**Permanent magnet servo motor for machine slides**

**Who needs it**
- Builders and rebuilders of small machine tools, and school workshops, order feed motors from our catalogue.
- They bolt the motor to an existing bracket and drive the slide through a coupling or belt.
- We expect to sell 5,000 a year.

**Performance**
- 2.4 Nm continuous at 3000 rpm, 10 Nm peak.
- Smooth at creep speed: cogging below 0.05 Nm.
- Shaft load: 400 N across, at the middle of the shaft end, and 100 N pushing inward.
- Bearings last 20,000 h at full speed and load without regreasing.

**Must fit**
- Flange FF100: 80 mm spigot, 3 mm high; four 7 mm holes on a 100 mm circle, for M6 screws fitted from behind.
- Shaft end 14 k6 × 30, M5 centre hole, 5 × 5 × 20 key.
- Existing M23 cable sets: six-pole power, twelve-pole signal.
- Converter: 600 V DC link, block commutation. It needs three rotor-position signals at 15 V, a three-phase speed voltage of about 40 V at 3000 rpm, and a thermistor trip signal.
- Control: RS-422 position pulses, 5 V supply.

**Size and mass**
- No longer than 360 mm, shaft end included.
- Body within 105 mm square; connectors no more than 90 mm above the shaft axis. The free position-sensor cable is not counted.
- No more than 8 kg.

**Environment**
- Coolant splash and swarf: IP64 with cables fitted.
- −15 to +40 °C.

**Service**
- Customers choose the pulse count, so the position sensor must be exchangeable with the motor on the machine, without upsetting commutation.
- The remaining feedback must come out without unsoldering or disturbing the winding.

The designer's answer:

**What the numbers ask for**

Rated power is 2.4 Nm × 314 rad/s = 754 W. The shaft sees 400 N at 15 mm ahead of the flange face, and 10 Nm of torque. The flange, the M6 screw heads behind it and the 360 mm length set the shape.

**Design decisions**

1. **A body that clears its own flange screws.** The flange holes lie 35.4 mm from both centre lines, so a 10 mm screw head starts at 30.4 mm. I make the body 92 mm across flats, with sides 60 mm wide and a recess at each corner. A round body would have to stay under 90 mm to clear the heads, which leaves less than 3 mm outside the 84 mm joint registers and no room for M4 screws. The shoulders beside the recesses carry them.

2. **An extruded housing between castings.** The 170 mm housing is 6063-T6, extruded and sawn. Die-cast, its bore would need about 3 mm of draft a side at 1°. The front shield, rear shield and cover have webs, bosses and pockets, so they are A380 die castings, machined at their fits.

3. **Torque from strong magnets.** The stator stack is 120 mm long with a 46 mm bore. Samarium-cobalt tiles give an estimated 0.67 T in the gap. Two live phases × 174 turns × 2 sides × 0.67 T × 0.12 m × 0.0225 m = 1.26 Nm/A, so rated torque takes 1.9 A and peak 8 A. Ferrite has less than half the remanence; it would need over twice the stack, and the motor would pass 440 mm. Back-emf is 1.26 × 314 = 396 V, which leaves about 200 V of the link to drive current.

4. **Cogging cancelled on the rotor.** With 18 slots and six poles, cogging repeats every 20°. Each pole is four tiles in a row, stepped by 5°, so the four rings spread evenly over one period. Skewed slots would do the same, but would make the coils harder to insert.

5. **Keeping the rotor together.** The tiles are bonded to an S355 sleeve under 0.5 mm of glass bandage, with 0.5 mm of air outside it. At 3000 rpm a tile pulls only 0.0147 kg × 0.0205 m × 314² = 30 N. The sleeve is shrunk on the shaft with 0.04 mm of interference: about 95 MPa over 36 mm of seat, or some 400 Nm of grip at a friction of 0.12. Brass rings at both ends take the balancing cuts.

6. **Shaft and bearings.** The C45 shaft is weakest along the keyway, which leaves an 11 mm round: peak torque gives 38 MPa of shear there. Bending there is 400 N × 12 mm = 4.8 Nm, or 37 MPa, against 25 MPa at the 13.4 mm undercut behind it. Shear and bending combine to 76 MPa; doubled for the keyway's corners that is about 150 MPa, and C45 stands some 250 MPa in fatigue. The bearing centres are 172 mm apart, so the front one carries 400 × 202/172 = 470 N. A 6203, rated 9.5 kN, lasts (9500/470)³ million turns, or about 46,000 h; the 100 N thrust barely changes that. It locates the shaft. The rear 6201 floats on a wave spring, because the housing outgrows the shaft by about 0.16 mm over 80 K.

7. **A retainer that goes on before the shield.** Inward thrust pushes the front bearing toward the rotor, so a steel plate must hold it from behind. Once the rotor is assembled, nothing reaches that side. The plate therefore waits on the shaft between bearing and collar, and four M4 screws pull it up from the front.

8. **Tie screws outside the seals.** Four M4 × 200 screws run from the front shield through channels in the housing to the rear shield. They lie 47 mm from the axis, outside the registers' 42 mm radius, so they need no seals. Short screws at each end would need eight tapped holes in the housing. Cold, settled and tightened a quarter short, an estimated 0.95 kN is left in each: 4 × 950 N × 0.15 × 45 mm = 26 Nm of friction, against 10 Nm.

9. **Feedback in two places.** Taking commutation from the position encoder would lose the timing whenever a customer changes it. So a small tachogenerator and three Hall switches sit behind the rear bearing, and a bought 58 mm encoder sits outside. One six-pole magnet ring serves tachogenerator and switches; the switches stand 40° apart, which is 120 electrical degrees. Their places are set, but they aren't in the model yet. The carrier turns for timing and is then clamped. A bellows coupling drives the encoder.

10. **Leads that can be withdrawn.** Power and signal leads pass through separate grommets to separate M23 receptacles on the rear shield. Slack beside the tachogenerator lets the crimped contacts be drawn out. The feedback unit unplugs at a nine-pole socket. Three thermistor beads, one a phase, lie on the taped winding heads. Earth has its own M4 screw.

**Making it at 5,000 a year**

- Castings: 1° of draft outside and 0.5 mm of stock on machined faces.
- Housing: stator bore and both registers cut in one chucking, so that the bearings line up with the stator.
- Laminations: progressive dies, with pegs that clinch the sheets into packs.
- Shaft, sleeve, balance rings, tachogenerator hub, carrier and side plug: turned. Shaft seats are ground.
- Retainer and rating plate: blanked. Slot wedges: sawn from drawn polyester section. Hall board: an etched and soldered FR4 circuit board.
- Bought: bearings, magnets, wire, insulation, seals, screws, coupling, encoder and connectors.

**From winding to running motor**

1. Line, wind, tape and varnish the stator; heat the housing to 160 °C and drop the stator to its shoulder. Its 0.14 mm interference opens to about 0.11 mm of clearance. Fit the pin that clocks it.
2. Shrink rings and sleeve on the shaft; bond, bandage, magnetise and balance.
3. Add hub pin, retainer, bearings and circlip; screw on the front shield.
4. Guide the rotor in, add the rear shield with its spring, and tighten the ties.
5. Fit the tachogenerator, connectors and leads. Lock the rotor with 2 A from U to V, turn the carrier until Hall switch R just changes, and clamp it.
6. Fit coupling, cover and encoder. Tighten the last coupling screw through the side hole and plug it.
7. Press in the shaft seal and key.

To change the encoder, remove the side plug, turn the shaft until the rear coupling screw faces the hole, loosen it and release three clamps.

**Check against the brief**

- 2.4 Nm at 3000 rpm: voltage and current suffice; temperature rise to be tested.
- 10 Nm peak: 8 A; shaft and joints hold it. Magnet margin when hot to be tested.
- Cogging: estimated 0.01 Nm; to be tested.
- Shaft loads: met, at 150 MPa against 250 MPa; the thrust puts 25 N on each retainer screw, which bears over 1 kN.
- Bearing life: 46,000 h by fatigue; grease life to be tested hot.
- Flange, shaft end and M23 connections: met, with an 80 × 3 mm spigot, four 7 mm holes on 100 mm, a 14 × 30 mm shaft end, and 6 and 12 poles; k6 must still go on the shaft's drawing.
- Converter and control signals: all provided for, with the Hall switches still to be drawn; speed voltage and switching points to be tested.
- Length: met, 325 mm.
- Body: met, 92 mm, or 93.9 mm over the rating plate's pins.
- Connector height: met, 77.4 mm above the axis.
- Mass: estimated at 6.6 to 7.0 kg, under 8 kg; to be weighed.
- IP64: every opening has a seal; to be tested.
- −15 to +40 °C: joint friction holds when cold; to be tested over the range.
- Service: met; the encoder change leaves the Hall timing alone, and the other feedback unplugs without touching the winding.

**Weak spots**

- A hot housing raises tie tension to about 5 kN. Over the washer's 34 mm² that is 145 MPa, close to the yield of the casting alloy. The seat needs a 9 mm washer in a wider counterbore, for 105 MPa, and its creep when hot worked out before release.
- The stator's shrink fit lets go at a housing temperature of 145 to 175 °C, depending on tolerance. This stays open until the grip at running temperature is worked out for the widest bore.
- Removing the tachogenerator means setting the timing again.
- There is no brake, so a vertical slide needs its own. Two power contacts stay free. Without a brake such a slide drops at a power cut and can crush a hand, so our catalogue and the motor's instructions must both warn: "This motor has no brake. At a power cut a vertical slide drops and can crush a hand. Fit such a slide with its own brake, one that holds it when the power fails." Whether buyers want a version with a brake is still to be asked.

design.py (build123d, millimetres) builds the pieces and their assembly, and ends with product, the parts list, where each made piece names the folder of its shop programs. Its other words: bodies: what moves as one, the first standing still; joins: how the copies of a body hold; joints: a tree, each at 0 in the pose drawn; flexible: thin and springy; cables: drawn only; order: each copy with the way it comes from, and how far; show: about six seconds of the product at work; stands: false if it is held, hung or bolted down; mounted: what a wall, door or bench holds; yearly: how many are made in a year; spec: the ratings, loads, sizes and flows of such a product; drives: what moves each axis. Part 1 of 3:

FILE: design.py
"""Permanent-magnet servo motor, frame 48: 2.4 N m at 3000 rpm, with tachogenerator, Hall board and add-on encoder.

Round pieces are built along their own z, which lies along the shaft and points to the drive end.
Turned contours are lists of (radius, z); a third number rounds that corner.
"""
import math

from build123d import *


# Body
BODY = 92
HALF = AXIS_HEIGHT = BODY / 2
FLAT = 30  # half width of a side, between two corner recesses
EDGE_R, RECESS_R = 3, 5
FRONT_LENGTH, HOUSING_LENGTH, REAR_LENGTH, COVER_LENGTH = 25, 170, 35, 24
X_HOUSING = -FRONT_LENGTH
X_REAR = X_HOUSING - HOUSING_LENGTH
X_COVER = X_REAR - REAR_LENGTH
X_ENCODER = X_COVER - COVER_LENGTH
TIE = (40, 25)
COVER_SCREW = (40, 24)
M4_CLEAR, M4_HEAD_BORE, M3_CLEAR = 4.5, 7.5, 3.2
PITCH = {2.5: 0.45, 3: 0.5, 4: 0.7, 5: 0.8}
DRILL_POINT = 140

# Die castings
STOCK = 0.5  # left on faces that are machined
DRAFT, CORE_DRAFT = 1, 3  # the sides taper for the die
POCKET = [(43.6, 10.5, 1.3), (43.6, 27.9, 1.5), (34.3, 27.9, 1.5)]  # cores out a shoulder beside a corner recess
POCKET_DRAFT, FLOOR_R = 2, 0.55

# Registers between the four body pieces, each with an O-ring
REGISTER_D, REGISTER_PLAY, REGISTER_DEPTH = 84, 0.03, 5.5
LIP_LENGTH, LIP_BORE = 5, 79
LIP_R = (REGISTER_D - REGISTER_PLAY) / 2
CORD = 1.5
GROOVE_D, GROOVE_FROM, GROOVE_WIDTH = 81.6, 1.2, 2
LEAD_IN, EDGE_BREAK = 0.5, 0.3

# Dowels clock each shield to the housing, and the bearing retainer to the front shield
DOWEL_D, DOWEL_LENGTH, DOWEL_OUT, DOWEL_CLEAR, DOWEL_SINK, DOWEL_CORE_D = 5, 12, 4, 5.1, 6, 4.6
DOWEL_DRILLED = DOWEL_LENGTH - DOWEL_OUT + 1
DOWEL, DOWEL_SHOULDER = (24.5, -39), 1  # in a shoulder at the bottom
DOWEL_RELIEF = (18, -41.5)  # a cored hole beside it keeps the front shield's wall even

# Flange: IEC 60072 FF100
FLANGE_THICK, FLANGE_CORNER_R = 8, 5
SPIGOT_D, SPIGOT_HEIGHT, SPIGOT_BORE = 80, 3, 72
BOLT_CIRCLE, BOLT_HOLE = 100, 7
BOSS_D, BOSS_Z, RECESS_Z, RIB_WIDTH, RIB_Z = 56, -1, -4.5, 6, -2.8
SHAFT_OPENING = 21  # behind the seal
TIE_HEAD_BORE, TIE_SEAT = 8.3, 7
TIE_LENGTH, SEAT_FLOOR, TIE_WASHER = 200, 3, (4.3, 8, 0.5)
RETAINER_CIRCLE, RETAINER_HEAD_BORE, RETAINER_SEAT = 48, 8, 5
SEALING_WASHER = (4.2, 7, 0.5)
NIP = 0.2  # retainer and clamps stand this far off their seats, so that they bear on what they hold

# Bearings and shaft seal as bore, outside, width
FRONT_BEARING, REAR_BEARING, SEAL = (17, 40, 12), (12, 32, 10), (17, 25, 4)
X_SEAL, X_FRONT_BEARING, X_REAR_BEARING = -1.8, -9, -182
X_RETAINER = X_FRONT_BEARING - FRONT_BEARING[2]
RETAINER_D, RETAINER_BORE, RETAINER_THICK, RETAINER_SINK, BEARING_SHOULDER_D = 58, 25.5, 4, 4.4, 33
RETAINER_FLOAT, RETAINER_DOWEL_ANGLE = 1, 45  # until its screws are in, the retainer lies between the bearing and the shaft's collar
RETAINER_DOWEL_OUT, DOWEL_STOP_D = 3, 3.3  # a step in the retainer's hole keeps the dowel from the winding
RETAINER_DOWEL_DRILLED = DOWEL_LENGTH - RETAINER_DOWEL_OUT + 1
CLIP_GROOVE_D, CLIP_GROOVE_WIDTH, CLIP_THICK = 16.2, 1.1, 1  # DIN 471 17 x 1
SPRING_ROOM, SPRING_WAVES = 2, 3

# Stator
STATOR_D, STATOR_BORE = 78, 46
SHRINK = 0.14  # grips until the housing is at 175 C, and at 145 C in the widest H7 bore; 115 MPa in the housing at -15 C
SHEET, SHEETS = 0.5, 240  # with its insulating coat
INTERLOCK_D, INTERLOCK_HEIGHT, INTERLOCK_R, INTERLOCKS = 2, 0.25, 36, 6  # half-sheared pegs clinch each sheet into the next
STACK = SHEET * SHEETS
X_STACK = -50
X_STACK_END = X_STACK - STACK
SLOTS, POLES = 18, 6
SLOT_PITCH = 360 / SLOTS
COIL_SPAN = 360 / POLES
SLOT_MOUTH, SLOT_TOP, SLOT_BOTTOM, SLOT_R = 2, (24, 2.3), (33.5, 4), 1.5
NOTCHES, NOTCH_D = 3, 3  # line up the stack
STATOR_PIN_LENGTH, PIN_GROOVE, STACK_SHOULDER = 30, 3.3, 3  # a pin in the first notch clocks the pack
LINER, LINER_OVER = 0.25, 3
WEDGE_THICK, WEDGE_BEND_R, WEDGE_LAP = 0.35, 0.35, 4  # a U whose legs lie inside the liner
HEAD_FROM, HEAD_LENGTH, HEAD_WIDTH, HEAD_OUTER_R, HEAD_INNER_R, HEAD_OVERRUN = 10, 20, 3.6, 34, 25.4, 10
HEAD_EDGE_R, NECK_FROM_R, NECK_LENGTH = 1, 25, 10.5  # 36 mm2 at least, for 20.4 of copper
BARRIER, BARRIER_FROM = 0.25, 18  # from 5 mm before the next coil's head begins
X_HEAD_END = X_STACK_END - HEAD_LENGTH
BEAD_COILS, BEAD_AT, BEAD_THICK, BEAD_LENGTH, BEAD_SLEEVE, BEAD_SLEEVE_LENGTH = (1, 2, 3), 32, 2, 4, 0.5, 8  # one thermistor bead a phase

# Housing
HOUSING_CORE = 76.5  # bore as extruded
CHANNEL = [(43.5, 12, 1.5), (43.5, 28, 1.5), (34.6, 28, 1.5)]  # seven in the section; four pass the tie screws
PLATE_LENGTH, PLATE_WIDTH, PLATE_THICK, PLATE_CORNER_R = 74, 26, 0.5, 0.5
X_PLATE, PLATE_RISE, RIVET_SPAN = -66, 12.5, 65
RIVET_D, RIVET_LENGTH, RIVET_HOLE_DEPTH, PLATE_HOLE = 2, 4, 4.5, 2.2
RIVET_HEAD_D, RIVET_HEAD, RIVET_SLOT, RIVET_TURNS = 4.4, 1.4, 0.6, (-75, -35)

# Shaft end: DIN 748 14 x 30, DIN 332 M5 centre hole, DIN 6885 A key
SHAFT_D, SHAFT_OUT = 14, 30
UNDERCUT, UNDERCUT_WIDTH = 0.3, 2  # DIN 509, at the shoulder
END_THREAD, END_THREAD_DEPTH, END_DRILL_DEPTH, END_SINK_D = 5, 12.5, 17, 7
KEY_SIZE, KEY_LENGTH, X_KEY, KEYWAY_DEPTH = 5, 20, 13, 3

# Rotor
SEAT_D, SEAT_LENGTH, WAIST_D, COLLAR_D = 25, 23, 19, 29
FRONT_SHOULDER_D, REAR_SHOULDER_D, NECK_D = 24, 16, 11.6
TAIL_CENTRE_D = 2.5
BEARING_GRIP, SEAT_GRIP, SLIDE_FIT, GLUE_GAP = 0.01, 0.04, 0.02, 0.05
SLEEVE_D, MAGNET_D, ROTOR_D = 38, 44, 45
MAGNET_ARC, MAGNET_RINGS, MAGNET_GAP = 56, 4, 0.2
SKEW_STEP = SLOT_PITCH / MAGNET_RINGS  # one slot pitch in all: 0.01 N m of cogging is left, and the emf is flat over 123 electrical degrees
MAGNET_PITCH = STACK / MAGNET_RINGS
RING_THICK, RING_GRIP = 6, 0.06  # brass outgrows the hot shaft, so the rings sit tighter than the sleeve
RING_BORE = SEAT_D + SEAT_GRIP - RING_GRIP  # 25 M7

# Rear shield
WEB, WEB_PAD_R, SPOT_FACE_D = 5.5, 30, 9
WINDOW_Y, WINDOW_LENGTH, WINDOW_WIDTH = 30.5, 16, 8
WINDOW_DRAFT, GROMMET_WALL = 4, 0.7
WIRE_HOLE = 14
PAD_HEIGHT, PAD_LENGTH = 45.1, 27
PAD_RIB_Y, PAD_RIB_WIDTH, CONNECTOR_THREAD, RIB_DRILLED = 36.8, 15.8, 5.5, 6.5  # a rib keeps the inner screw holes blind
SHOULDER_CORE, SHOULDER_CORE_D, THREAD_CORE_D, CORE_DEPTH = (25.7, 37.1), 3.6, 3, 14
EARTH_R, EARTH_ANGLE = 35, -35  # the lug stands 2 clear of the tacho carrier
PRY_X, PRY_WIDTH, PRY_DEPTH, PRY_HEIGHT, PRY_R = 38.5, 7, 2.5, 1.5, 2  # two notches underneath, to lever the cover off
M4_DEPTH, M4_DRILLED, M3_DEPTH, M3_DRILLED = 13, 16, 6, 8
X_WEB = X_REAR - WEB

# Tachogenerator and Hall board
CARRIER_PILOT_D, CARRIER_PILOT, CARRIER_BORE, CARRIER_D, CARRIER_SEAT, CARRIER_RIM = 44, 2, 39, 54, 8, 3
TACHO_D, TACHO_BORE, TACHO_SHEETS, TACHO_HEAD = 51, 27, 16, 3.5
TACHO_SLOT_R, TACHO_SLOT_LENGTH, TACHO_SLOT_WIDTH, TACHO_MOUTH = 16.5, 4.4, 3, 1.2
TACHO_LINER, TACHO_LINER_OVER = 0.125, 1
MARK_ANGLE, MARK_R, MARK_DEPTH, CARRIER_NOTCH_D = 210, 32, 0.5, 3  # timing marks: a spot in the rear shield, a notch in the carrier
TACHO_SCREW_R, CARRIER_THREAD, CARRIER_DRILLED = 22.5, 5.5, 6.5
TACHO_STACK = SHEET * TACHO_SHEETS
X_TACHO = X_WEB - CARRIER_SEAT
X_HUB, HUB_BORE, HUB_FLANGE_D, HUB_FLANGE, HUB_D, HUB_LENGTH = -204, 9, 23, 4, 20, 11
# The keyway, the middle of a rotor pole, the hub pin and the flat under the middle of a tacho pole all lie on one side
TACHO_MAGNET_D, TACHO_MAGNET_LENGTH, MAGNET_FLAT = 26, 12, 9.3
HUB_PIN_D, HUB_PIN_LENGTH, HUB_PIN_DEPTH, HUB_PIN_Z = 2, 6, 4.8, -2  # the rear bearing passes over it
HUB_SLOT_WIDTH, HUB_SLOT_DEPTH, HUB_SLOT_END = 2.1, 3.5, 7
HUB_PIN = (0, -HUB_BORE / 2, X_HUB + HUB_PIN_Z)
NUT_THREAD, NUT_PITCH, RELIEF_D, X_RELIEF, X_THREAD, X_STUB, X_TAIL = 8, 1, 6.5, -211.5, -214, -229.5, -236
THREAD_LEAD, STUB_UNDERCUT_WIDTH = 0.6, 1  # the coupling stops on the end of the thread
NUT_FLATS, NUT_HEIGHT = 13, 8
SPACER, BOARD_THICK, BOARD_BORE = 6, 1.6, 21  # the board comes off over the coupling
X_BOARD = X_TACHO - TACHO_STACK - SPACER
HALL_R, HALL_ANGLES, SOCKET_Y = 13.5, (230, 270, 310), 17  # over the rim of the magnet ring, in 57 to 69 mT
SOCKET_POLES, SOCKET_PITCH = 9, 2
TACHO_PADS = [(21.5, 2 - 3.6 * k) for k in range(4)]

# Encoder: 58 mm synchro flange with a 50 mm pilot and a 6 x 10 shaft
SYNCHRO_D, SYNCHRO_THICK, PILOT_D, PILOT_LENGTH, STUB_D, STUB_LENGTH = 58, 3, 50, 4, 6, 10
ENCODER_D, ENCODER_LENGTH, CAP_FROM = 59, 41, 10
GLAND_ANGLE, GLAND_Z, GLAND_TOP = 60, -30.5, 45
CLAMP_R, CLAMP_ANGLES, CLAMP_HEIGHT = 33, (30, 150, 270), 5
COVER_WALL, SEAT_RING_D, SEAT_RING_DEPTH, COVER_SCREW_SEAT = 4.5, 54, 1.2, 4.5
# One clamp screw stands 2.5 behind the rear shield's rim, the other behind the side plug
COUPLING_D, COUPLING_LENGTH, COUPLING_HUB, COUPLING_SCREW_R, COUPLING_TURN = 19, 16.5, 6, 5.8, 8
PLUG_MOUTH, PLUG_DIP, PLUG_YAW, PLUG_LENGTH = (-265.5, -69, 44.5), 40, 3, 60

# Side plug
SIDE_PLUG_Z, SIDE_PLUG_D, SIDE_PLUG_HEAD, SIDE_BORE_D, SIDE_BORE_DEPTH = -10, 14.5, 2, 16.5, 3
SIDE_THREAD, SIDE_PITCH, SIDE_SHANK = 12, 1, 7
SIDE_BOSS_X, SIDE_BOSS_WIDTH, SIDE_BOSS_Z = -36.6, 16, -2
SIDE_RELIEF_D, SIDE_RELIEF, SIDE_LEAD = 10.5, 1.5, 0.7
SIDE_SLOT_WIDTH, SIDE_SLOT_DEPTH, SIDE_SLOT_R, SIDE_SLOT_ANGLE = 1.6, 1.2, 12.5, 50

# Connectors: M23 x 1 angled receptacles
CONNECTOR_Z, CONNECTOR_Y, CONNECTOR_BASE, CONNECTOR_BASE_THICK, CONNECTOR_SCREWS = -13, 14, 26, 2.5, 20
COLUMN, COLUMN_HEIGHT, BARREL_HEIGHT, BARREL_D, BARREL_FROM, BARREL_END = 22.5, 31.5, 19.5, 22, 11, 21.5
M23, M23_BORE, SIGNAL_THREAD, POWER_THREAD = 23, 20, 9.5, 11
INSERT_FROM, INSERT_LENGTH, PIN_TAIL, PIN_LENGTH, PLUG_INSERT_Z = 16, 5.5, 2, 15, -16
POWER_NOSE_D, POWER_NOSE = 21.6, 1.5
POWER_INSERT_LENGTH, CHAMBER_D, CHAMBER_DEPTH, POWER_PIN_LENGTH = 9, 2.4, 4, 11  # the live tails lie 4 deep in the insert
CODING_WIDTH, CODING_HEIGHT, EARTH_CONTACT, EARTH_SPRING_Z, EARTH_SPRING_THICK = 2, 0.8, 1, 4.5, 0.3
GASKET_THICK, GASKET_SQUEEZED = 1, 0.8

UP = (Align.CENTER, Align.CENTER, Align.MIN)
DOWN = (Align.CENTER, Align.CENTER, Align.MAX)


def polar(r, angle):
    return r * math.cos(math.radians(angle)), r * math.sin(math.radians(angle))


def four(x, y):
    return [(x, y), (-x, y), (-x, -y), (x, -y)]


def quarter_turns(points):
    """The points at each of the four quarter turns."""
    turns = [points]
    for _ in range(3):
        turns.append([(-y, x, *r) for x, y, *r in turns[-1]])
    return turns


def outline(points, plane=Plane.XY):
    """A polygon with its rounded corners."""
    clockwise = sum(a[0] * b[1] - b[0] * a[1] for a, b in zip(points, [*points[1:], points[0]])) < 0
    with BuildSketch(plane) as sketch:
        Polygon(*[p[:2] for p in (points[::-1] if clockwise else points)], align=None)
        for x, y, *radius in points:
            if radius:
                fillet(sketch.vertices().sort_by_distance((x, y, 0))[0], radius[0])
    return sketch.sketch


def section(points):
    """Half of a round piece, to revolve about z."""
    return outline(points, Plane.XZ)


def outside_of(contour):
    """What a turning tool takes off, from the contour outward."""
    (r0, z0), (r1, z1) = contour[0], contour[-1]
    beyond = z0 + math.copysign(5, z0 - z1)
    return section([(r0, beyond), *contour, (BODY, z1), (BODY, beyond)])


def inside_of(contour):
    """What a boring bar takes out, from the contour to the axis."""
    return section([(0, contour[0][1]), *contour, (0, contour[-1][1])])


def body_corners():
    return sum(quarter_turns([(HALF, FLAT, EDGE_R), (FLAT, FLAT, RECESS_R), (FLAT, HALF, EDGE_R)]), [])


def shoulders(corners):
    """An outline in each of the four shoulders at the sides, and in each of the four at top and bottom."""
    sides = [[(sx * x, sy * y, r) for x, y, r in corners] for sx, sy in four(1, 1)]
    return sides, [[(y, x, r) for x, y, r in side] for side in sides]


def but_dowel_shoulder(ends):
    return [end for k, end in enumerate(ends) if k != DOWEL_SHOULDER]


SIDE_POCKETS, END_POCKETS = shoulders(POCKET)


def pocket_cores(pockets, z, depth):
    with BuildPart() as cores:
        extrude(Sketch([outline(pocket, Plane.XY.offset(z)).face() for pocket in pockets]), depth, taper=POCKET_DRAFT)
        fillet(cores.edges().group_by(Axis.Z)[-1 if depth > 0 else 0], FLOOR_R)
    return cores.part


def core_pins(places, d, z):
    with BuildSketch(Plane.XY.offset(z)) as sketch:
        with Locations(*places):
            Circle(d / 2)
    return sketch.sketch


def lip_contour(face, way):
    """A register's lip and the joint face at its root; way is the sense in which the lip points."""
    end = face + way * LIP_LENGTH
    return [(LIP_BORE / 2 - 1, end), (LIP_R - LEAD_IN, end), (LIP_R, end - way * LEAD_IN), (LIP_R, face), (HALF + 10, face)]


def cast_lip(face, way):
    root, end = face + way * STOCK, face + way * (LIP_LENGTH + STOCK)
    return [(0, face), (LIP_R + 1.4, face), (LIP_R + 1.4, root), (LIP_R + STOCK + 0.15, root, 0.6), (LIP_R + STOCK, end), (0, end)]


def groove(face, way):
    near, far = face + way * GROOVE_FROM, face + way * (GROOVE_FROM + GROOVE_WIDTH)
    return [(GROOVE_D / 2, near), (LIP_R + 1, near), (LIP_R + 1, far), (GROOVE_D / 2, far)]


def register_contour(face, way):
    """The bore that takes a lip; way is the sense in which it goes into the piece."""
    r = REGISTER_D / 2
    return [(r + 0.3, face), (r, face + way * 0.8), (r, face + way * REGISTER_DEPTH)]


def blind_hole(d, depth, thread=0, thread_depth=0):
    """A drilled hole along -z with the drill's point, and its thread."""
    point = d / 2 / math.tan(math.radians(DRILL_POINT / 2))
    mouth = [(thread / 2, 0), (thread / 2, -thread_depth), (d / 2, -thread_depth)] if thread else [(d / 2, 0)]
    with BuildPart() as hole:
        revolve(section([(0, 0), *mouth, (d / 2, -depth), (0, -depth - point)]), Axis.Z)
    return hole.part


def tapped_hole(thread, thread_depth, depth):
    return blind_hole(thread - PITCH[thread], depth, thread, thread_depth)


def dowel_hole(d, depth=DOWEL_DRILLED):
    """A blind hole along -z with a lead-in."""
    with BuildPart() as hole:
        add(blind_hole(d, depth))
        Cone(0, DOWEL_SINK / 2, DOWEL_SINK / 2, align=DOWN)
    return hole.part


# ---------------------------------------------------------------- front shield

BOLT_HOLES = [polar(BOLT_CIRCLE / 2, 45 + 90 * k) for k in range(4)]
RETAINER_HOLES = [polar(RETAINER_CIRCLE / 2, 90 * k) for k in range(4)]
FRONT_WEB_Z, POCKET_FLOOR, TIE_BOSS_D = RECESS_Z - 2.5, -5.5, 10.6
TIE_BOSS = (TIE[0], TIE[1] - 0.5)  # set toward the pocket, where the boss alone walls the counterbore
HUB_BOSS_R = RETAINER_CIRCLE / 2 + 0.5
RETAINER_DOWEL = polar(HUB_BOSS_R, RETAINER_DOWEL_ANGLE)
FRONT_LIP = lip_contour(-FRONT_LENGTH, -1)
FRONT_SPIGOT = [(SPIGOT_BORE / 2 - 1, SPIGOT_HEIGHT), (SPIGOT_D / 2 - LEAD_IN, SPIGOT_HEIGHT), (SPIGOT_D / 2, SPIGOT_HEIGHT - LEAD_IN),
                (SPIGOT_D / 2, 0), (HALF + 18, 0)]
FRONT_HUB_Z, SEAL_FLOOR_Z, CLIP_ROOM_Z = X_RETAINER + NIP, X_SEAL - SEAL[2], X_FRONT_BEARING + CLIP_GROOVE_WIDTH + 0.6
FRONT_BORE = [(RETAINER_D / 2 + 1, FRONT_HUB_Z), (FRONT_BEARING[1] / 2 + LEAD_IN, FRONT_HUB_Z), (FRONT_BEARING[1] / 2, FRONT_HUB_Z + LEAD_IN),
              (FRONT_BEARING[1] / 2, X_FRONT_BEARING), (BEARING_SHOULDER_D / 2, X_FRONT_BEARING), (BEARING_SHOULDER_D / 2, CLIP_ROOM_Z),
              (SHAFT_OPENING / 2, CLIP_ROOM_Z), (SHAFT_OPENING / 2, SEAL_FLOOR_Z + 1)]
SEAL_BORE = [(SEAL[1] / 2 + EDGE_BREAK, BOSS_Z), (SEAL[1] / 2, BOSS_Z - 0.6), (SEAL[1] / 2, SEAL_FLOOR_Z)]


def front_shield_casting():
    top, hub_end, lip_end = SPIGOT_HEIGHT + STOCK, FRONT_HUB_Z - STOCK, -FRONT_LENGTH - LIP_LENGTH - STOCK
    with BuildPart() as shield:
        with BuildSketch(Plane.XY.offset(STOCK)):
            RectangleRounded(BODY, BODY, FLANGE_CORNER_R)
        extrude(amount=-FLANGE_THICK - STOCK, taper=DRAFT)
        extrude(outline(body_corners(), Plane.XY.offset(STOCK)), -FRONT_LENGTH - 2 * STOCK, taper=DRAFT)
        revolve(section([(0, 0), (SPIGOT_D / 2 + 2, 0), (SPIGOT_D / 2 + 2, STOCK), (SPIGOT_D / 2 + STOCK + 0.1, STOCK, 0.6),
                         (SPIGOT_D / 2 + STOCK, top), (0, top)]), Axis.Z)
        revolve(section(cast_lip(-FRONT_LENGTH, -1)), Axis.Z)
        # recess round the shaft boss, with four ribs
        revolve(section([(0, top), (SPIGOT_BORE / 2, top), (SPIGOT_BORE / 2 - 0.45, RECESS_Z, 1), (BOSS_D / 2 + 0.6, RECESS_Z, 1.5),
                         (BOSS_D / 2, BOSS_Z, 0.8), (0, BOSS_Z)]), Axis.Z, mode=Mode.SUBTRACT)
        with BuildSketch(Plane.XY.offset(RECESS_Z - 1)):
            with PolarLocations(BOSS_D / 2 + 3.5, 4):
                Rectangle(13, RIB_WIDTH)
        extrude(amount=RIB_Z - RECESS_Z + 1, taper=2 * CORE_DRAFT)
        with BuildSketch(Plane.XY.offset(RECESS_Z - 1)):
            with Locations(*RETAINER_HOLES):
                Circle(6.5)
        extrude(amount=BOSS_Z - RECESS_Z + 1, taper=2 * CORE_DRAFT)
        # room for the winding head, bearing hub with screw bosses, cored seats
        revolve(section([(0, lip_end), (LIP_BORE / 2, lip_end), (LIP_BORE / 2 - 0.65, FRONT_WEB_Z, 0.8), (24.5, FRONT_WEB_Z, 1.5), (24, hub_end),
                         (19.6, hub_end), (19, X_FRONT_BEARING - STOCK, 0.8), (16, X_FRONT_BEARING - STOCK), (15.8, CLIP_ROOM_Z - STOCK, 0.8),
                         (10.1, CLIP_ROOM_Z - STOCK), (9.9, SEAL_FLOOR_Z + STOCK), (11.7, SEAL_FLOOR_Z + STOCK, 0.8), (12, BOSS_Z), (0, BOSS_Z)]), Axis.Z, mode=Mode.SUBTRACT)
        with BuildSketch(Plane.XY.offset(FRONT_WEB_Z + 1)):
            with Locations(*[polar(HUB_BOSS_R, 90 * k) for k in range(4)], RETAINER_DOWEL):
                Circle(5.2)
        extrude(amount=hub_end - FRONT_WEB_Z - 1, taper=CORE_DRAFT)
        add(pocket_cores([*SIDE_POCKETS, *but_dowel_shoulder(END_POCKETS)], -FRONT_LENGTH - STOCK, FRONT_LENGTH + STOCK + POCKET_FLOOR), mode=Mode.SUBTRACT)
        extrude(core_pins(four(*TIE_BOSS), TIE_BOSS_D, POCKET_FLOOR), -TIE_SEAT - SEAT_FLOOR - POCKET_FLOOR, taper=CORE_DRAFT)
        for place, d, z, floor in ((DOWEL, DOWEL_CORE_D, -FRONT_LENGTH - STOCK, POCKET_FLOOR), (RETAINER_DOWEL, DOWEL_CORE_D, hub_end, FRONT_WEB_Z),
                                   (DOWEL_RELIEF, SHOULDER_CORE_D, -FRONT_LENGTH - STOCK, -FLANGE_THICK)):
            extrude(core_pins([place], d, z), floor - z, taper=POCKET_DRAFT - 0.5, mode=Mode.SUBTRACT)
        extrude(core_pins(four(*TIE), TIE_HEAD_BORE - 0.6, STOCK), -TIE_SEAT, taper=CORE_DRAFT, mode=Mode.SUBTRACT)
        extrude(core_pins(RETAINER_HOLES, RETAINER_HEAD_BORE - 0.6, BOSS_Z), STOCK - RETAINER_SEAT, taper=CORE_DRAFT, mode=Mode.SUBTRACT)
    return shield.part


def make_front_shield():
    with BuildPart() as shield:
        add(front_shield_casting())
        revolve(outside_of(FRONT_LIP), Axis.Z, mode=Mode.SUBTRACT)
        revolve(section(groove(-FRONT_LENGTH, -1)), Axis.Z, mode=Mode.SUBTRACT)
        revolve(inside_of([(FRONT_BORE[0][0], -FRONT_LENGTH), *FRONT_BORE]), Axis.Z, mode=Mode.SUBTRACT)
        revolve(outside_of(FRONT_SPIGOT), Axis.Z, mode=Mode.SUBTRACT)
        revolve(inside_of(SEAL_BORE), Axis.Z, mode=Mode.SUBTRACT)
        with Locations(*BOLT_HOLES):
            Hole(BOLT_HOLE / 2, FLANGE_THICK + 1)
        with Locations(*four(*TIE)):
            CounterBoreHole(M4_CLEAR / 2, TIE_HEAD_BORE / 2, TIE_SEAT)
        with Locations(*[(x, y, BOSS_Z) for x, y in RETAINER_HOLES]):
            CounterBoreHole(M4_CLEAR / 2, RETAINER_HEAD_BORE / 2, RETAINER_SEAT)
        for place, d, depth in (((*DOWEL, -FRONT_LENGTH), DOWEL_CLEAR, DOWEL_DRILLED), ((*RETAINER_DOWEL, FRONT_HUB_Z), DOWEL_D, RETAINER_DOWEL_DRILLED)):
            with Locations(Location(place, (180, 0, 0))):
                add(dowel_hole(d, depth), mode=Mode.SUBTRACT)
    return shield.part


# ---------------------------------------------------------------- housing

SIDE_CHANNELS, END_CHANNELS = shoulders(CHANNEL)
CHANNELS = SIDE_CHANNELS + but_dowel_shoulder(END_CHANNELS)
HOUSING_FRONT_BORE = [*register_contour(0, -1), (STATOR_D / 2 + 0.5, -REGISTER_DEPTH), (STATOR_D / 2, -REGISTER_DEPTH - 1.5),
                      (STATOR_D / 2, X_STACK_END - X_HOUSING)]
HOUSING_REAR_BORE = [*register_contour(-HOUSING_LENGTH, 1), (LIP_BORE / 2, REGISTER_DEPTH - HOUSING_LENGTH),
                     (LIP_BORE / 2, X_STACK_END - STACK_SHOULDER - X_HOUSING)]  # 3.7 of air round the winding head
RIVETS = [(HALF, PLATE_RISE, X_PLATE - X_HOUSING + side * RIVET_SPAN / 2) for side in (1, -1)]


def pin_groove():
    with BuildSketch() as sketch:
        SlotCenterPoint(polar(STATOR_D / 2 - 2, SLOT_PITCH / 2), NOTCH_PLACES[0], PIN_GROOVE)
    return sketch.sketch


def make_housing():
    with BuildPart() as housing:
        with BuildSketch():
            add(outline(body_corners()))
            Circle(HOUSING_CORE / 2, mode=Mode.SUBTRACT)
            add(pin_groove(), mode=Mode.SUBTRACT)
            for channel in CHANNELS:
                add(outline(channel), mode=Mode.SUBTRACT)
        extrude(amount=-HOUSING_LENGTH)
        revolve(inside_of(HOUSING_FRONT_BORE), Axis.Z, mode=Mode.SUBTRACT)
        revolve(inside_of(HOUSING_REAR_BORE), Axis.Z, mode=Mode.SUBTRACT)
        with Locations(*[Location(at, (0, 90, 0)) for at in RIVETS]):
            add(blind_hole(RIVET_D, RIVET_HOLE_DEPTH), mode=Mode.SUBTRACT)
        with Locations(DOWEL, Location((*DOWEL, -HOUSING_LENGTH), (180, 0, 0))):
            add(dowel_hole(DOWEL_D), mode=Mode.SUBTRACT)
    return housing.part


def make_rating_plate():
    with BuildPart() as plate:
        with BuildSketch():
            RectangleRounded(PLATE_LENGTH, PLATE_WIDTH, PLATE_CORNER_R)
            with GridLocations(RIVET_SPAN, 0, 2, 1):
                Circle(PLATE_HOLE / 2, mode=Mode.SUBTRACT)
        extrude(amount=PLATE_THICK)
    return plate.part


# ---------------------------------------------------------------- rear shield

REAR_SEAT_Z = X_REAR_BEARING - X_REAR
SPRING_FLOOR_Z = REAR_SEAT_Z - REAR_BEARING[2] - SPRING_ROOM
REAR_OPENING = 20
REAR_LIP = lip_contour(0, 1)
REAR_BORE = [(22, REAR_SEAT_Z), (REAR_BEARING[1] / 2 + LEAD_IN, REAR_SEAT_Z), (REAR_BEARING[1] / 2, REAR_SEAT_Z - LEAD_IN),
             (REAR_BEARING[1] / 2, SPRING_FLOOR_Z), (REAR_OPENING / 2 - 1, SPRING_FLOOR_Z)]
REAR_REGISTER = register_contour(-REAR_LENGTH, 1)
CARRIER_FLOOR_Z = -WEB + CARRIER_PILOT + STOCK
REAR_PAD = [(WEB_PAD_R, -WEB - 1), (WEB_PAD_R, -WEB), (CARRIER_PILOT_D / 2 + LEAD_IN, -WEB), (CARRIER_PILOT_D / 2, -WEB + LEAD_IN),
            (CARRIER_PILOT_D / 2, CARRIER_FLOOR_Z), (REAR_OPENING / 2 - 1, CARRIER_FLOOR_Z)]
CLAMP_HOLES = [polar(CLAMP_R, angle) for angle in CLAMP_ANGLES]
EARTH_HOLE = polar(EARTH_R, EARTH_ANGLE)
WINDOW_ANGLE = math.degrees(math.atan2(CONNECTOR_Y, WINDOW_Y))
WINDOWS = [Location((side * CONNECTOR_Y, WINDOW_Y), -side * WINDOW_ANGLE) for side in (1, -1)]
SPOT_FACES = [(x, y, -WEB - STOCK) for x, y in (*CLAMP_HOLES, EARTH_HOLE)]
TIMING_MARK = (*polar(MARK_R, MARK_ANGLE), -WEB - STOCK)
SHOULDER_CORES = [(y, x) for x, y in four(*SHOULDER_CORE[::-1])]
WIRE_HOLES = [(side * CONNECTOR_Y, PAD_HEIGHT, CONNECTOR_Z) for side in (1, -1)]
CONNECTOR_HOLES = [(x + dx, y, z + dz) for x, y, z in WIRE_HOLES for dx, dz in four(CONNECTOR_SCREWS / 2, CONNECTOR_SCREWS / 2)]
RIB_HOLES = [hole for hole in CONNECTOR_HOLES if abs(hole[0]) < CONNECTOR_Y]
SHOULDER_HOLES = [hole for hole in CONNECTOR_HOLES if hole not in RIB_HOLES]


def rear_shield_casting():
    back, lip_end, hub_end = -REAR_LENGTH - STOCK, LIP_LENGTH + STOCK, REAR_SEAT_Z + STOCK
    with BuildPart() as shield:
        extrude(outline(body_corners(), Plane.XY.offset(back)), REAR_LENGTH + 2 * STOCK, taper=DRAFT)
        revolve(section(cast_lip(0, 1)), Axis.Z)
        # web and bearing hub
        revolve(section([(0, lip_end), (LIP_BORE / 2, lip_end), (LIP_BORE / 2 - 0.3, 0, 0.8), (0, 0)]), Axis.Z, mode=Mode.SUBTRACT)
        revolve(section([(0, 0), (25, 0), (20.5, 3, 2), (20, hub_end), (15.6, hub_end), (15, SPRING_FLOOR_Z + STOCK, 0.8),
                         (0, SPRING_FLOOR_Z + STOCK)]), Axis.Z)
        # room for the tachogenerator, windows for the leads
        revolve(section([(0, back), (REGISTER_D / 2 - 0.4, back), (REGISTER_D / 2 - 1.15, -WEB - STOCK, 0.8), (21.6, -WEB - STOCK),
                         (21.3, CARRIER_FLOOR_Z - STOCK, 0.8), (REAR_OPENING / 2 + 0.3, CARRIER_FLOOR_Z - STOCK), (REAR_OPENING / 2, 0),
                         (REAR_OPENING / 2 + 0.2, SPRING_FLOOR_Z + STOCK), (0, SPRING_FLOOR_Z + STOCK)]), Axis.Z, mode=Mode.SUBTRACT)
        with BuildSketch(Plane.XY.offset(-WEB - STOCK)):
            with Locations(*WINDOWS):
                SlotOverall(WINDOW_LENGTH, WINDOW_WIDTH)
        extrude(amount=WEB + STOCK, taper=WINDOW_DRAFT, mode=Mode.SUBTRACT)
        with BuildSketch(Plane.XY.offset(-WEB)):
            with Locations((0, PAD_RIB_Y)):
                RectangleRounded(PAD_RIB_WIDTH, 7.5, 1.2, align=(Align.CENTER, Align.MIN))
        extrude(amount=WEB - PAD_LENGTH, taper=DRAFT)
        # cored shoulders and leads for the threads and the dowel
        for z, way, cores, screws in ((STOCK, -1, [*but_dowel_shoulder(SHOULDER_CORES), DOWEL], TIE), (back, 1, SHOULDER_CORES, COVER_SCREW)):
            extrude(core_pins(cores, SHOULDER_CORE_D, z), way * (CORE_DEPTH + 2), taper=POCKET_DRAFT - 0.5, mode=Mode.SUBTRACT)
            extrude(core_pins(four(*screws), THREAD_CORE_D, z), way * CORE_DEPTH, taper=POCKET_DRAFT - 0.5, mode=Mode.SUBTRACT)
    return shield.part


def make_rear_shield():
    with BuildPart() as shield:
        add(rear_shield_casting())
        revolve(section([(LIP_BORE / 2 - 1, LIP_LENGTH + 1), *REAR_LIP, (HALF + 10, LIP_LENGTH + 1)]), Axis.Z, mode=Mode.SUBTRACT)
        revolve(section(groove(0, 1)), Axis.Z, mode=Mode.SUBTRACT)
        revolve(inside_of([(REAR_BORE[0][0], REAR_SEAT_Z + 1), *REAR_BORE]), Axis.Z, mode=Mode.SUBTRACT)
        split(bisect_by=Plane.XY.offset(-REAR_LENGTH), keep=Keep.TOP)
        revolve(inside_of(REAR_REGISTER), Axis.Z, mode=Mode.SUBTRACT)
        revolve(inside_of(REAR_PAD), Axis.Z, mode=Mode.SUBTRACT)
        with Locations(*[Location((x, y, 0)) for x, y in four(*TIE)], *[Location((x, y, -REAR_LENGTH), (180, 0, 0)) for x, y in four(*COVER_SCREW)]):
            add(tapped_hole(4, M4_DEPTH, M4_DRILLED), mode=Mode.SUBTRACT)
        with Locations(*SPOT_FACES):
            Cylinder(SPOT_FACE_D / 2, STOCK, align=UP, mode=Mode.SUBTRACT)
        with Locations(*CLAMP_HOLES):
            Hole(3 / 2, WEB + 1)
        with Locations(EARTH_HOLE):
            Hole(4 / 2, WEB + 1)
        # dowel hole, timing mark and pry notches
        with Locations(DOWEL):
            add(dowel_hole(DOWEL_CLEAR), mode=Mode.SUBTRACT)
        with Locations(Location(TIMING_MARK, (180, 0, 0))):
            add(blind_hole(4 - PITCH[4], MARK_DEPTH), mode=Mode.SUBTRACT)
        with BuildSketch(Plane.XY.offset(-REAR_LENGTH)):
            with Locations((PRY_X, -FLAT), (-PRY_X, -FLAT)):
                RectangleRounded(PRY_WIDTH, 2 * PRY_DEPTH, PRY_R)
        extrude(amount=PRY_HEIGHT, mode=Mode.SUBTRACT)
        # seat for the connectors
        with Locations((0, PAD_HEIGHT, 0)):
            Box(BODY, 2, PAD_LENGTH, align=(Align.CENTER, Align.MIN, Align.MAX), mode=Mode.SUBTRACT)
        with Locations(*[Location(at, (-90, 0, 0)) for at in WIRE_HOLES]):
            Cylinder(WIRE_HOLE / 2, 13, align=DOWN, mode=Mode.SUBTRACT)
        for holes, depth in ((RIB_HOLES, RIB_DRILLED), (SHOULDER_HOLES, M3_DRILLED)):
            with Locations(*[Location(at, (-90, 0, 0)) for at in holes]):
                add(tapped_hole(3, CONNECTOR_THREAD, depth), mode=Mode.SUBTRACT)
    return shield.part


def make_lead_grommet():
    narrowing = 2 * (WEB + STOCK) * math.tan(math.radians(WINDOW_DRAFT))
    with BuildPart() as grommet:
        with BuildSketch(Plane.XY.offset(-WEB - STOCK)):
            SlotOverall(WINDOW_LENGTH + 0.2, WINDOW_WIDTH + 0.2)
        extrude(amount=WEB + STOCK, taper=WINDOW_DRAFT)
        with BuildSketch():
            SlotOverall(WINDOW_LENGTH + 1, WINDOW_WIDTH + 1)
        extrude(amount=GROMMET_WALL)
        with BuildSketch():
            SlotOverall(WINDOW_LENGTH - narrowing - 2 * GROMMET_WALL, WINDOW_WIDTH - narrowing - 2 * GROMMET_WALL)
        extrude(amount=WEB + 1, both=True, mode=Mode.SUBTRACT)
    return grommet.part


# ---------------------------------------------------------------- rear cover

COVER_LIP = lip_contour(0, 1)
COVER_BORE = [(SEAT_RING_D / 2, -COVER_LENGTH), (SEAT_RING_D / 2, -COVER_LENGTH + SEAT_RING_DEPTH), (PILOT_D / 2 + 0.3, -COVER_LENGTH + SEAT_RING_DEPTH),
              (PILOT_D / 2, -COVER_LENGTH + SEAT_RING_DEPTH + 0.3), (PILOT_D / 2, -COVER_LENGTH + COVER_WALL + 1)]
SIDE_SEAT = -HALF + SIDE_BORE_DEPTH


def rear_cover_casting():
    back, floor, lip_end = -COVER_LENGTH - STOCK, -COVER_LENGTH + COVER_WALL, LIP_LENGTH + STOCK
    with BuildPart() as cover:
        extrude(outline(body_corners(), Plane.XY.offset(STOCK)), -COVER_LENGTH - 2 * STOCK, taper=DRAFT)
        revolve(section(cast_lip(0, 1)), Axis.Z)
        # room for the coupling, bosses for the encoder clamps
        revolve(section([(0, lip_end), (LIP_BORE / 2, lip_end), (LIP_BORE / 2 - 0.9, floor, 2), (PILOT_D / 2 - 0.4, floor),
                         (PILOT_D / 2 - 0.8, back), (0, back)]), Axis.Z, mode=Mode.SUBTRACT)
        with BuildSketch(Plane.XY.offset(floor - 1)):
            with PolarLocations(CLAMP_R + 2.5, len(CLAMP_ANGLES), CLAMP_ANGLES[0]):
                SlotCenterToCenter(5, 8)
        extrude(amount=7, taper=CORE_DRAFT + 1)
        with BuildSketch(Plane.XY.offset(floor - 1)):  # boss for the side plug's thread
            with Locations((SIDE_BOSS_X, 0)):
                RectangleRounded(6, SIDE_BOSS_WIDTH, 1, align=(Align.MAX, Align.CENTER))
        extrude(amount=SIDE_BOSS_Z - floor + 1, taper=DRAFT)
        for pockets, depth in ((SIDE_POCKETS, COVER_LENGTH + STOCK - COVER_SCREW_SEAT - SEAT_FLOOR), (END_POCKETS, COVER_LENGTH - COVER_WALL)):
            add(pocket_cores(pockets, STOCK, -depth), mode=Mode.SUBTRACT)
        extrude(core_pins(four(*COVER_SCREW), M4_HEAD_BORE - 0.6, back), COVER_SCREW_SEAT, taper=CORE_DRAFT, mode=Mode.SUBTRACT)
    return cover.part


def make_rear_cover():
    with BuildPart() as cover:
        add(rear_cover_casting())
        revolve(outside_of(COVER_LIP), Axis.Z, mode=Mode.SUBTRACT)
        revolve(section(groove(0, 1)), Axis.Z, mode=Mode.SUBTRACT)
        split(bisect_by=Plane.XY.offset(-COVER_LENGTH), keep=Keep.TOP)
        revolve(inside_of(COVER_BORE), Axis.Z, mode=Mode.SUBTRACT)
        with Locations(*[Location((x, y, -COVER_LENGTH), (180, 0, 0)) for x, y in four(*COVER_SCREW)]):
            CounterBoreHole(M4_CLEAR / 2, M4_HEAD_BORE / 2, COVER_SCREW_SEAT)
        with Locations(*[Location((x, y, -COVER_LENGTH), (180, 0, 0)) for x, y in CLAMP_HOLES]):
            add(tapped_hole(3, M3_DEPTH, M3_DRILLED), mode=Mode.SUBTRACT)
        # way in to the coupling's clamp screw
        with Locations(Location((-HALF, 0, SIDE_PLUG_Z), (0, -90, 0))):
            Cylinder(SIDE_BORE_D / 2, SIDE_BORE_DEPTH, align=DOWN, mode=Mode.SUBTRACT)
            Cylinder(SIDE_THREAD / 2, 11, align=DOWN, mode=Mode.SUBTRACT)
    return cover.part


def make_side_plug():
    r, head = SIDE_THREAD / 2, SIDE_PLUG_D / 2
    with BuildPart() as plug:
        revolve(section([(0, -SIDE_SHANK), (r - SIDE_LEAD, -SIDE_SHANK), (r, -SIDE_SHANK + SIDE_LEAD), (r, -SIDE_RELIEF), (SIDE_RELIEF_D / 2, -SIDE_RELIEF),
                         (SIDE_RELIEF_D / 2, 0), (head, 0), (head, SIDE_PLUG_HEAD - EDGE_BREAK), (head - EDGE_BREAK, SIDE_PLUG_HEAD), (0, SIDE_PLUG_HEAD)]), Axis.Z)
        with Locations((0, 0, SIDE_PLUG_HEAD - SIDE_SLOT_DEPTH + SIDE_SLOT_R)):
            Cylinder(SIDE_SLOT_R, SIDE_SLOT_WIDTH, rotation=(90, 0, 0), mode=Mode.SUBTRACT)
    return plug.part


# ---------------------------------------------------------------- stator

SLOT = [(STATOR_BORE / 2 - 1, -SLOT_MOUTH / 2), (SLOT_TOP[0], -SLOT_MOUTH / 2), (SLOT_TOP[0], -SLOT_TOP[1]), (SLOT_BOTTOM[0], -SLOT_BOTTOM[1], SLOT_R),
        (*SLOT_BOTTOM, SLOT_R), SLOT_TOP, (SLOT_TOP[0], SLOT_MOUTH / 2), (STATOR_BORE / 2 - 1, SLOT_MOUTH / 2)]
SLOT_FLARE = math.atan2(SLOT_BOTTOM[1] - SLOT_TOP[1], SLOT_BOTTOM[0] - SLOT_TOP[0])
WEDGE_TIP = SLOT_TOP[0] + WEDGE_LAP
NOTCH_PLACES = [polar(STATOR_D / 2, SLOT_PITCH / 2 + 360 / NOTCHES * k) for k in range(NOTCHES)]
STATOR_INTERLOCKS = [polar(INTERLOCK_R, 360 / INTERLOCKS * (k + 0.5)) for k in range(INTERLOCKS)]


def slot_half(x, inset):
    """Half the slot's width at x, so far in from the iron."""
    return SLOT_TOP[1] + (x - SLOT_TOP[0]) * math.tan(SLOT_FLARE) - inset / math.cos(SLOT_FLARE)


def slot_room(inset, start=SLOT_TOP[0]):
    """The slot from start to its bottom, so far in from the iron."""
    bottom = SLOT_BOTTOM[0] - inset
    top_half, bottom_half = slot_half(start, inset), slot_half(bottom, inset)
    return [(start, -top_half), (bottom, -bottom_half, SLOT_R - inset), (bottom, bottom_half, SLOT_R - inset), (start, top_half)]


def wedge_room(inset):
    """The wedge's U, so far in from its outside."""
    start, bend = SLOT_TOP[0] + inset, WEDGE_BEND_R + WEDGE_THICK - inset
    top_half, tip_half = slot_half(start, LINER + inset), slot_half(WEDGE_TIP, LINER + inset)
    return [(start, -top_half, bend), (WEDGE_TIP, -tip_half), (WEDGE_TIP, tip_half), (start, top_half, bend)]


def make_stator_lamination():
    with BuildPart() as lamination:
        with BuildSketch():
            Circle((STATOR_D + SHRINK) / 2)
            Circle(STATOR_BORE / 2, mode=Mode.SUBTRACT)
            with PolarLocations(0, SLOTS):
                add(outline(SLOT), mode=Mode.SUBTRACT)
            with Locations(*NOTCH_PLACES):
                Circle(NOTCH_D / 2, mode=Mode.SUBTRACT)
        extrude(amount=SHEET)
        with Locations(*STATOR_INTERLOCKS):
            Cylinder(INTERLOCK_D / 2, SHEET + INTERLOCK_HEIGHT, align=UP)
            Cylinder(INTERLOCK_D / 2, INTERLOCK_HEIGHT, align=UP, mode=Mode.SUBTRACT)
    return lamination.part


def make_slot_liner():
    with BuildPart() as liner:
        with BuildSketch():
            add(outline(slot_room(0)))
            add(outline(slot_room(LINER)), mode=Mode.SUBTRACT)
        extrude(amount=STACK / 2 + LINER_OVER, both=True)
    return liner.part


def make_slot_wedge():
    with BuildPart() as wedge:
        with BuildSketch():
            add(outline(wedge_room(0)))
            add(outline(wedge_room(WEDGE_THICK)), mode=Mode.SUBTRACT)
        extrude(amount=STACK / 2 + LINER_OVER, both=True)
    return wedge.part


def head_radius(angle):
    """A coil's head runs inward from its first slot to its second, so that the heads overlap like shingles."""
    return HEAD_OUTER_R + (HEAD_INNER_R - HEAD_OUTER_R) * (angle + HEAD_OVERRUN) / (COIL_SPAN + 2 * HEAD_OVERRUN)


def head_arc():
    return Edge.make_three_point_arc(*[polar(head_radius(a), a) for a in (-HEAD_OVERRUN, COIL_SPAN / 2, COIL_SPAN + HEAD_OVERRUN)])


def on_head(along, out):
    """A point so far along a head's arc, and so far outside it."""
    arc = head_arc()
    start = arc @ 0 - arc.arc_center
    return arc.arc_center + start.rotate(Axis.Z, math.degrees(along / arc.radius)) * (1 + out / arc.radius)


def head_band(start, end, width, z):
    middle = (start + end) / 2
    with BuildSketch(Plane.XY.offset(z)) as band:
        with BuildLine():
            outer = ThreePointArc(*[on_head(along, width / 2) for along in (start, middle, end)])
            inner = ThreePointArc(*[on_head(along, -width / 2) for along in (end, middle, start)])
            Line(outer @ 1, inner @ 0)
            Line(inner @ 1, outer @ 0)
        make_face()
    return band.sketch


def overhang(legs, grow=0.0):
    """What stands out of the liners at one end: a coil's head, and the necks that flatten these of its legs into it."""
    last = head_arc().length - NECK_LENGTH
    bundle = [p[:2] for p in slot_room(LINER + WEDGE_THICK - grow, NECK_FROM_R - grow)]
    with BuildPart() as end:
        with BuildSketch(Plane.XY.offset(HEAD_FROM - grow)):
            SlotArc(head_arc(), HEAD_WIDTH + 2 * grow)
        extrude(amount=HEAD_LENGTH - HEAD_FROM + 2 * grow)
        fillet(end.edges().group_by(Axis.Z)[-1], HEAD_EDGE_R + grow)
        for leg in legs:
            neck = head_band(leg * last - grow, leg * last + NECK_LENGTH + grow, HEAD_WIDTH + 2 * grow - 0.1, HEAD_FROM - 2 * BARRIER)
            loft([outline(bundle, Plane.XY.rotated((0, 0, leg * COIL_SPAN)).offset(LINER_OVER)), neck], ruled=True)
            extrude(neck, 4 * BARRIER, dir=(0, 0, 1))
    return end.part


def make_coil():
    with BuildPart() as coil:
        with BuildSketch():
            with PolarLocations(0, 2, 0, COIL_SPAN, endpoint=True):
                add(outline(slot_room(LINER, WEDGE_TIP)))
                add(outline(wedge_room(WEDGE_THICK)))
        extrude(amount=STACK / 2 + LINER_OVER)
        with Locations((0, 0, STACK / 2)):
            add(overhang((0, 1)))
        mirror(about=Plane.XY)
    return coil.part


def make_phase_barrier(way):
    """Tape round the inner part of a head and round its neck, down to the liner: other phases lie only against this part."""
    with BuildPart() as barrier:
        add(overhang([1], BARRIER))
        add(overhang([1]), mode=Mode.SUBTRACT)
        split(bisect_by=Plane.XZ.rotated((0, 0, BARRIER_FROM)), keep=Keep.BOTTOM)
        if way < 0:
            mirror(about=Plane.XY, mode=Mode.REPLACE)
    return barrier.part


BEAD_OUT = -(HEAD_WIDTH + BEAD_THICK) / 2 - BARRIER - BEAD_SLEEVE


def bead_sketch(wall):
    """The beads lie on the taped inner face of the rear heads."""
    with BuildSketch() as sketch:
        SlotArc(Edge.make_three_point_arc(*[on_head(BEAD_AT + along, BEAD_OUT) for along in (-1, 0, 1)]), BEAD_THICK + 2 * wall)
    return sketch.sketch


def make_thermistor():
    with BuildPart() as bead:
        extrude(bead_sketch(0), BEAD_LENGTH, dir=(0, 0, -1))
    return bead.part


def make_thermistor_sleeve():
    with BuildPart() as sleeve:
        extrude(bead_sketch(BEAD_SLEEVE), BEAD_SLEEVE, dir=(0, 0, 1))
        extrude(bead_sketch(BEAD_SLEEVE), BEAD_SLEEVE_LENGTH - BEAD_SLEEVE, dir=(0, 0, -1))
        extrude(bead_sketch(0), BEAD_SLEEVE_LENGTH, dir=(0, 0, -1), mode=Mode.SUBTRACT)
    return sleeve.part


# ---------------------------------------------------------------- rotor

X_COLLAR_FACE, X_COLLAR = X_RETAINER - RETAINER_THICK - RETAINER_FLOAT, X_STACK + RING_THICK
X_SEAT_END = X_STACK_END - RING_THICK
X_NECK = X_REAR_BEARING - REAR_BEARING[2] - 0.5
FRONT_JOURNAL_D, REAR_JOURNAL_D = FRONT_BEARING[0] + BEARING_GRIP, REAR_BEARING[0] + BEARING_GRIP
WAIST_RAMP = 9

def shaft_steps(stock=0):
    """The shaft from each of its ends to the collar, as (diameter, from, to, lead-in); stock is left on the seats that are ground."""
    seat, lead = SEAT_D + SEAT_GRIP + stock, LEAD_IN + stock / 2
    front = [(SHAFT_D + stock, SHAFT_OUT, 0, lead), (FRONT_JOURNAL_D + stock, 0, X_RETAINER, lead),
             (FRONT_SHOULDER_D, X_RETAINER, X_COLLAR_FACE, 0.3), (COLLAR_D, X_COLLAR_FACE, X_COLLAR, 0.3)]
    rear = [(STUB_D - SLIDE_FIT, X_TAIL, X_STUB, 0.4), (NUT_THREAD, X_STUB, X_RELIEF, THREAD_LEAD), (HUB_BORE - SLIDE_FIT, X_RELIEF, X_HUB, LEAD_IN),
            (NECK_D, X_HUB, X_NECK, 0.2), (REAR_JOURNAL_D + stock, X_NECK, X_REAR_BEARING, 0.2 + stock / 2),
            (REAR_SHOULDER_D, X_REAR_BEARING, X_SEAT_END, 0.3), (seat, X_SEAT_END, X_COLLAR, lead)]
    return front, rear


def stepped(steps):
    contour = []
    for d, start, end, lead in steps:
        if not contour or d / 2 - lead > contour[-1][0] + 0.05:
            contour.append((d / 2 - lead, start))
        contour += [(d / 2, start + math.copysign(lead, end - start)), (d / 2, end)]
    return contour


WAIST = [(SEAT_D / 2 + 0.5, X_SEAT_END + SEAT_LENGTH), (WAIST_D / 2, X_SEAT_END + SEAT_LENGTH + WAIST_RAMP),
         (WAIST_D / 2, X_COLLAR - SEAT_LENGTH - WAIST_RAMP), (SEAT_D / 2 + 0.5, X_COLLAR - SEAT_LENGTH)]


def make_shaft():
    front, rear = shaft_steps()
    ring = lambda d, start, end: section([(d / 2, start), (COLLAR_D / 2, start), (COLLAR_D / 2, end), (d / 2, end)])
    with BuildPart() as shaft:
        revolve(section([(0, SHAFT_OUT), *stepped(front), *stepped(rear)[::-1], (0, X_TAIL)]), Axis.Z)
        revolve(ring(SHAFT_D - 2 * UNDERCUT, 0, UNDERCUT_WIDTH), Axis.Z, mode=Mode.SUBTRACT)
        # relief between the sleeve's two seats, circlip groove, thread relief and the stub's undercut
        revolve(section(WAIST), Axis.Z, mode=Mode.SUBTRACT)
        revolve(ring(CLIP_GROOVE_D, X_FRONT_BEARING, X_FRONT_BEARING + CLIP_GROOVE_WIDTH), Axis.Z, mode=Mode.SUBTRACT)
        revolve(ring(RELIEF_D, X_RELIEF, X_THREAD), Axis.Z, mode=Mode.SUBTRACT)
        revolve(ring(STUB_D - 2 * UNDERCUT, X_STUB, X_STUB - STUB_UNDERCUT_WIDTH), Axis.Z, mode=Mode.SUBTRACT)
        with Locations((0, 0, SHAFT_OUT)):
            add(tapped_hole(END_THREAD, END_THREAD_DEPTH, END_DRILL_DEPTH), mode=Mode.SUBTRACT)
            Cone(0, END_SINK_D / 2, END_SINK_D / 2 / math.tan(math.radians(30)), align=DOWN, mode=Mode.SUBTRACT)
        with Locations(Location((0, 0, X_TAIL), (180, 0, 0))):
            Cone(0, TAIL_CENTRE_D / 2, TAIL_CENTRE_D / 2 / math.tan(math.radians(30)), align=DOWN, mode=Mode.SUBTRACT)
        with BuildSketch(Plane.XZ.offset(SHAFT_D / 2 - KEYWAY_DEPTH)):
            with Locations((0, X_KEY)):
                SlotOverall(KEY_LENGTH, KEY_SIZE, rotation=90)
        extrude(amount=KEY_SIZE, mode=Mode.SUBTRACT)
        with Locations(Location(HUB_PIN, (90, 0, 0))):
            add(blind_hole(HUB_PIN_D, HUB_PIN_DEPTH), mode=Mode.SUBTRACT)
    return shaft.part


def bush(bore, outside, length, lead=0.0, edge=0.0):
    """A ring from z = 0 to its length, with lead-ins in its bore and broken outer edges."""
    with BuildPart() as ring:
        Cylinder(outside / 2, length, align=UP)
        Hole(bore / 2)
        for size, radius in ((lead, bore / 2), (edge, outside / 2)):
            if size:
                chamfer([e for e in ring.edges().filter_by(GeomType.CIRCLE) if abs(e.radius - radius) < 1e-6], size)
    return ring.part


def make_rotor_sleeve():
    return bush(SEAT_D, SLEEVE_D, STACK, LEAD_IN, EDGE_BREAK)


def make_balance_ring():
    return bush(RING_BORE, MAGNET_D, RING_THICK, LEAD_IN, EDGE_BREAK)


def make_magnet():
    inner, length = SLEEVE_D / 2 + GLUE_GAP, MAGNET_PITCH - MAGNET_GAP
    with BuildPart() as tile:
        revolve(section([(inner, -length / 2), (MAGNET_D / 2, -length / 2), (MAGNET_D / 2, length / 2), (inner, length / 2)]), Axis.Z, MAGNET_ARC)
    return tile.part


def make_bandage():
    return bush(MAGNET_D, ROTOR_D, STACK)


def make_key():
    with BuildPart() as key:
        with BuildSketch():
            SlotOverall(KEY_LENGTH, KEY_SIZE + BEARING_GRIP)
        extrude(amount=KEY_SIZE)
        chamfer(key.edges().group_by(Axis.Z)[-1], 0.2)
    return key.part


def make_bearing_retainer():
    with BuildPart() as retainer:
        with BuildSketch():
            Circle(RETAINER_D / 2)
            Circle(RETAINER_BORE / 2, mode=Mode.SUBTRACT)
        extrude(amount=RETAINER_THICK)
        with Locations(*[(x, y, RETAINER_THICK) for x, y in RETAINER_HOLES]):
            CounterSinkHole(4 / 2, RETAINER_SINK / 2, counter_sink_angle=90)
        with Locations((*RETAINER_DOWEL, RETAINER_THICK)):
            add(dowel_hole(DOWEL_CLEAR, RETAINER_DOWEL_OUT), mode=Mode.SUBTRACT)
            Hole(DOWEL_STOP_D / 2)
    return retainer.part


SHIELD_SET, SHIELD_THICK, SHIELD_REACH = 0.3, 0.5, 0.4  # a shield runs in a step of the inner ring


def ring_land(bore, outside):
    return bore / 2 + 0.16 * (outside - bore)


def both_faces(half, width):
    return [*half, *[(r, width - z) for r, z in half[::-1]]]


def make_inner_ring(bore, outside, width):
    land, step = ring_land(bore, outside), SHIELD_SET + SHIELD_THICK + 0.05
    with BuildPart() as ring:
        revolve(section(both_faces([(bore / 2, EDGE_BREAK), (bore / 2 + EDGE_BREAK, 0), (land - SHIELD_REACH, 0), (land - SHIELD_REACH, step), (land, step)], width)), Axis.Z)
    return ring.part


def make_outer_ring(bore, outside, width):  # in one with its balls and shields
    gap, rim, inside = ring_land(bore, outside) + 0.1, outside / 2, SHIELD_SET + SHIELD_THICK
    shoulder = rim - 0.16 * (outside - bore)
    with BuildPart() as ring:
        revolve(section(both_faces([(gap, inside), (gap - SHIELD_REACH, inside), (gap - SHIELD_REACH, SHIELD_SET), (shoulder, SHIELD_SET), (shoulder, 0),
                                    (rim - EDGE_BREAK, 0), (rim, EDGE_BREAK)], width)), Axis.Z)
    return ring.part


def make_circlip():
    with BuildPart() as clip:
        with BuildSketch():
            with Locations((0, -0.4)):
                Circle(CLIP_GROOVE_D / 2 + 1.9)
            with Locations((0, 9.8)):
                RectangleRounded(9, 4.4, 1.5)
            Circle(CLIP_GROOVE_D / 2, mode=Mode.SUBTRACT)
            Rectangle(1.5, 15, align=(Align.CENTER, Align.MIN), mode=Mode.SUBTRACT)
            with Locations((2.6, 10.1), (-2.6, 10.1)):
                Circle(0.85, mode=Mode.SUBTRACT)
        extrude(amount=CLIP_THICK)
    return clip.part


def make_wave_spring():  # 3.3 high when free, 50 N in its room; drawn only 0.4 higher than that room
    outside, bore, strip, height = REAR_BEARING[1] - 0.6, 26.5, 0.4, SPRING_ROOM + 0.4
    with BuildPart() as spring:
        for angle in range(0, 360 // SPRING_WAVES + 1, 10):
            lift = (height - strip) * (1 - math.cos(math.radians(SPRING_WAVES * angle))) / 2
            with BuildSketch(Plane.XZ.rotated((0, 0, angle))):
                with Locations((bore / 2, lift)):
                    Rectangle((outside - bore) / 2, strip, align=(Align.MIN, Align.MIN))
        wave = loft(mode=Mode.PRIVATE)
        with PolarLocations(0, SPRING_WAVES):
            add(wave)
    return spring.part


def make_shaft_seal():
    lip, rim, width = SEAL[0] / 2 - 0.1, SEAL[1] / 2 + 0.1, SEAL[2]
    with BuildPart() as seal:
        face = [(lip, 0), (lip + 1.2, 0), (lip + 1.2, -0.5), (lip + 2.2, -0.5), (lip + 2.2, 0), (rim - 0.5, 0), (rim, -0.5)]  # dust lip, groove, case
        revolve(section([*face, (rim, -width), (rim - 1, -width), (rim - 1, -1.1), (lip + 1.8, -1.1), (lip + 1.8, -3.5),
                         (lip + 0.6, -3.5), (lip, -2.8), (lip + 0.7, -1)]), Axis.Z)
    return seal.part


def make_o_ring(bore):
    with BuildPart() as ring:
        Torus((bore + CORD) / 2, CORD / 2)
    return ring.part


# ---------------------------------------------------------------- tachogenerator and Hall board

TACHO_SCREWS = [polar(TACHO_SCREW_R, angle) for angle in CLAMP_ANGLES]
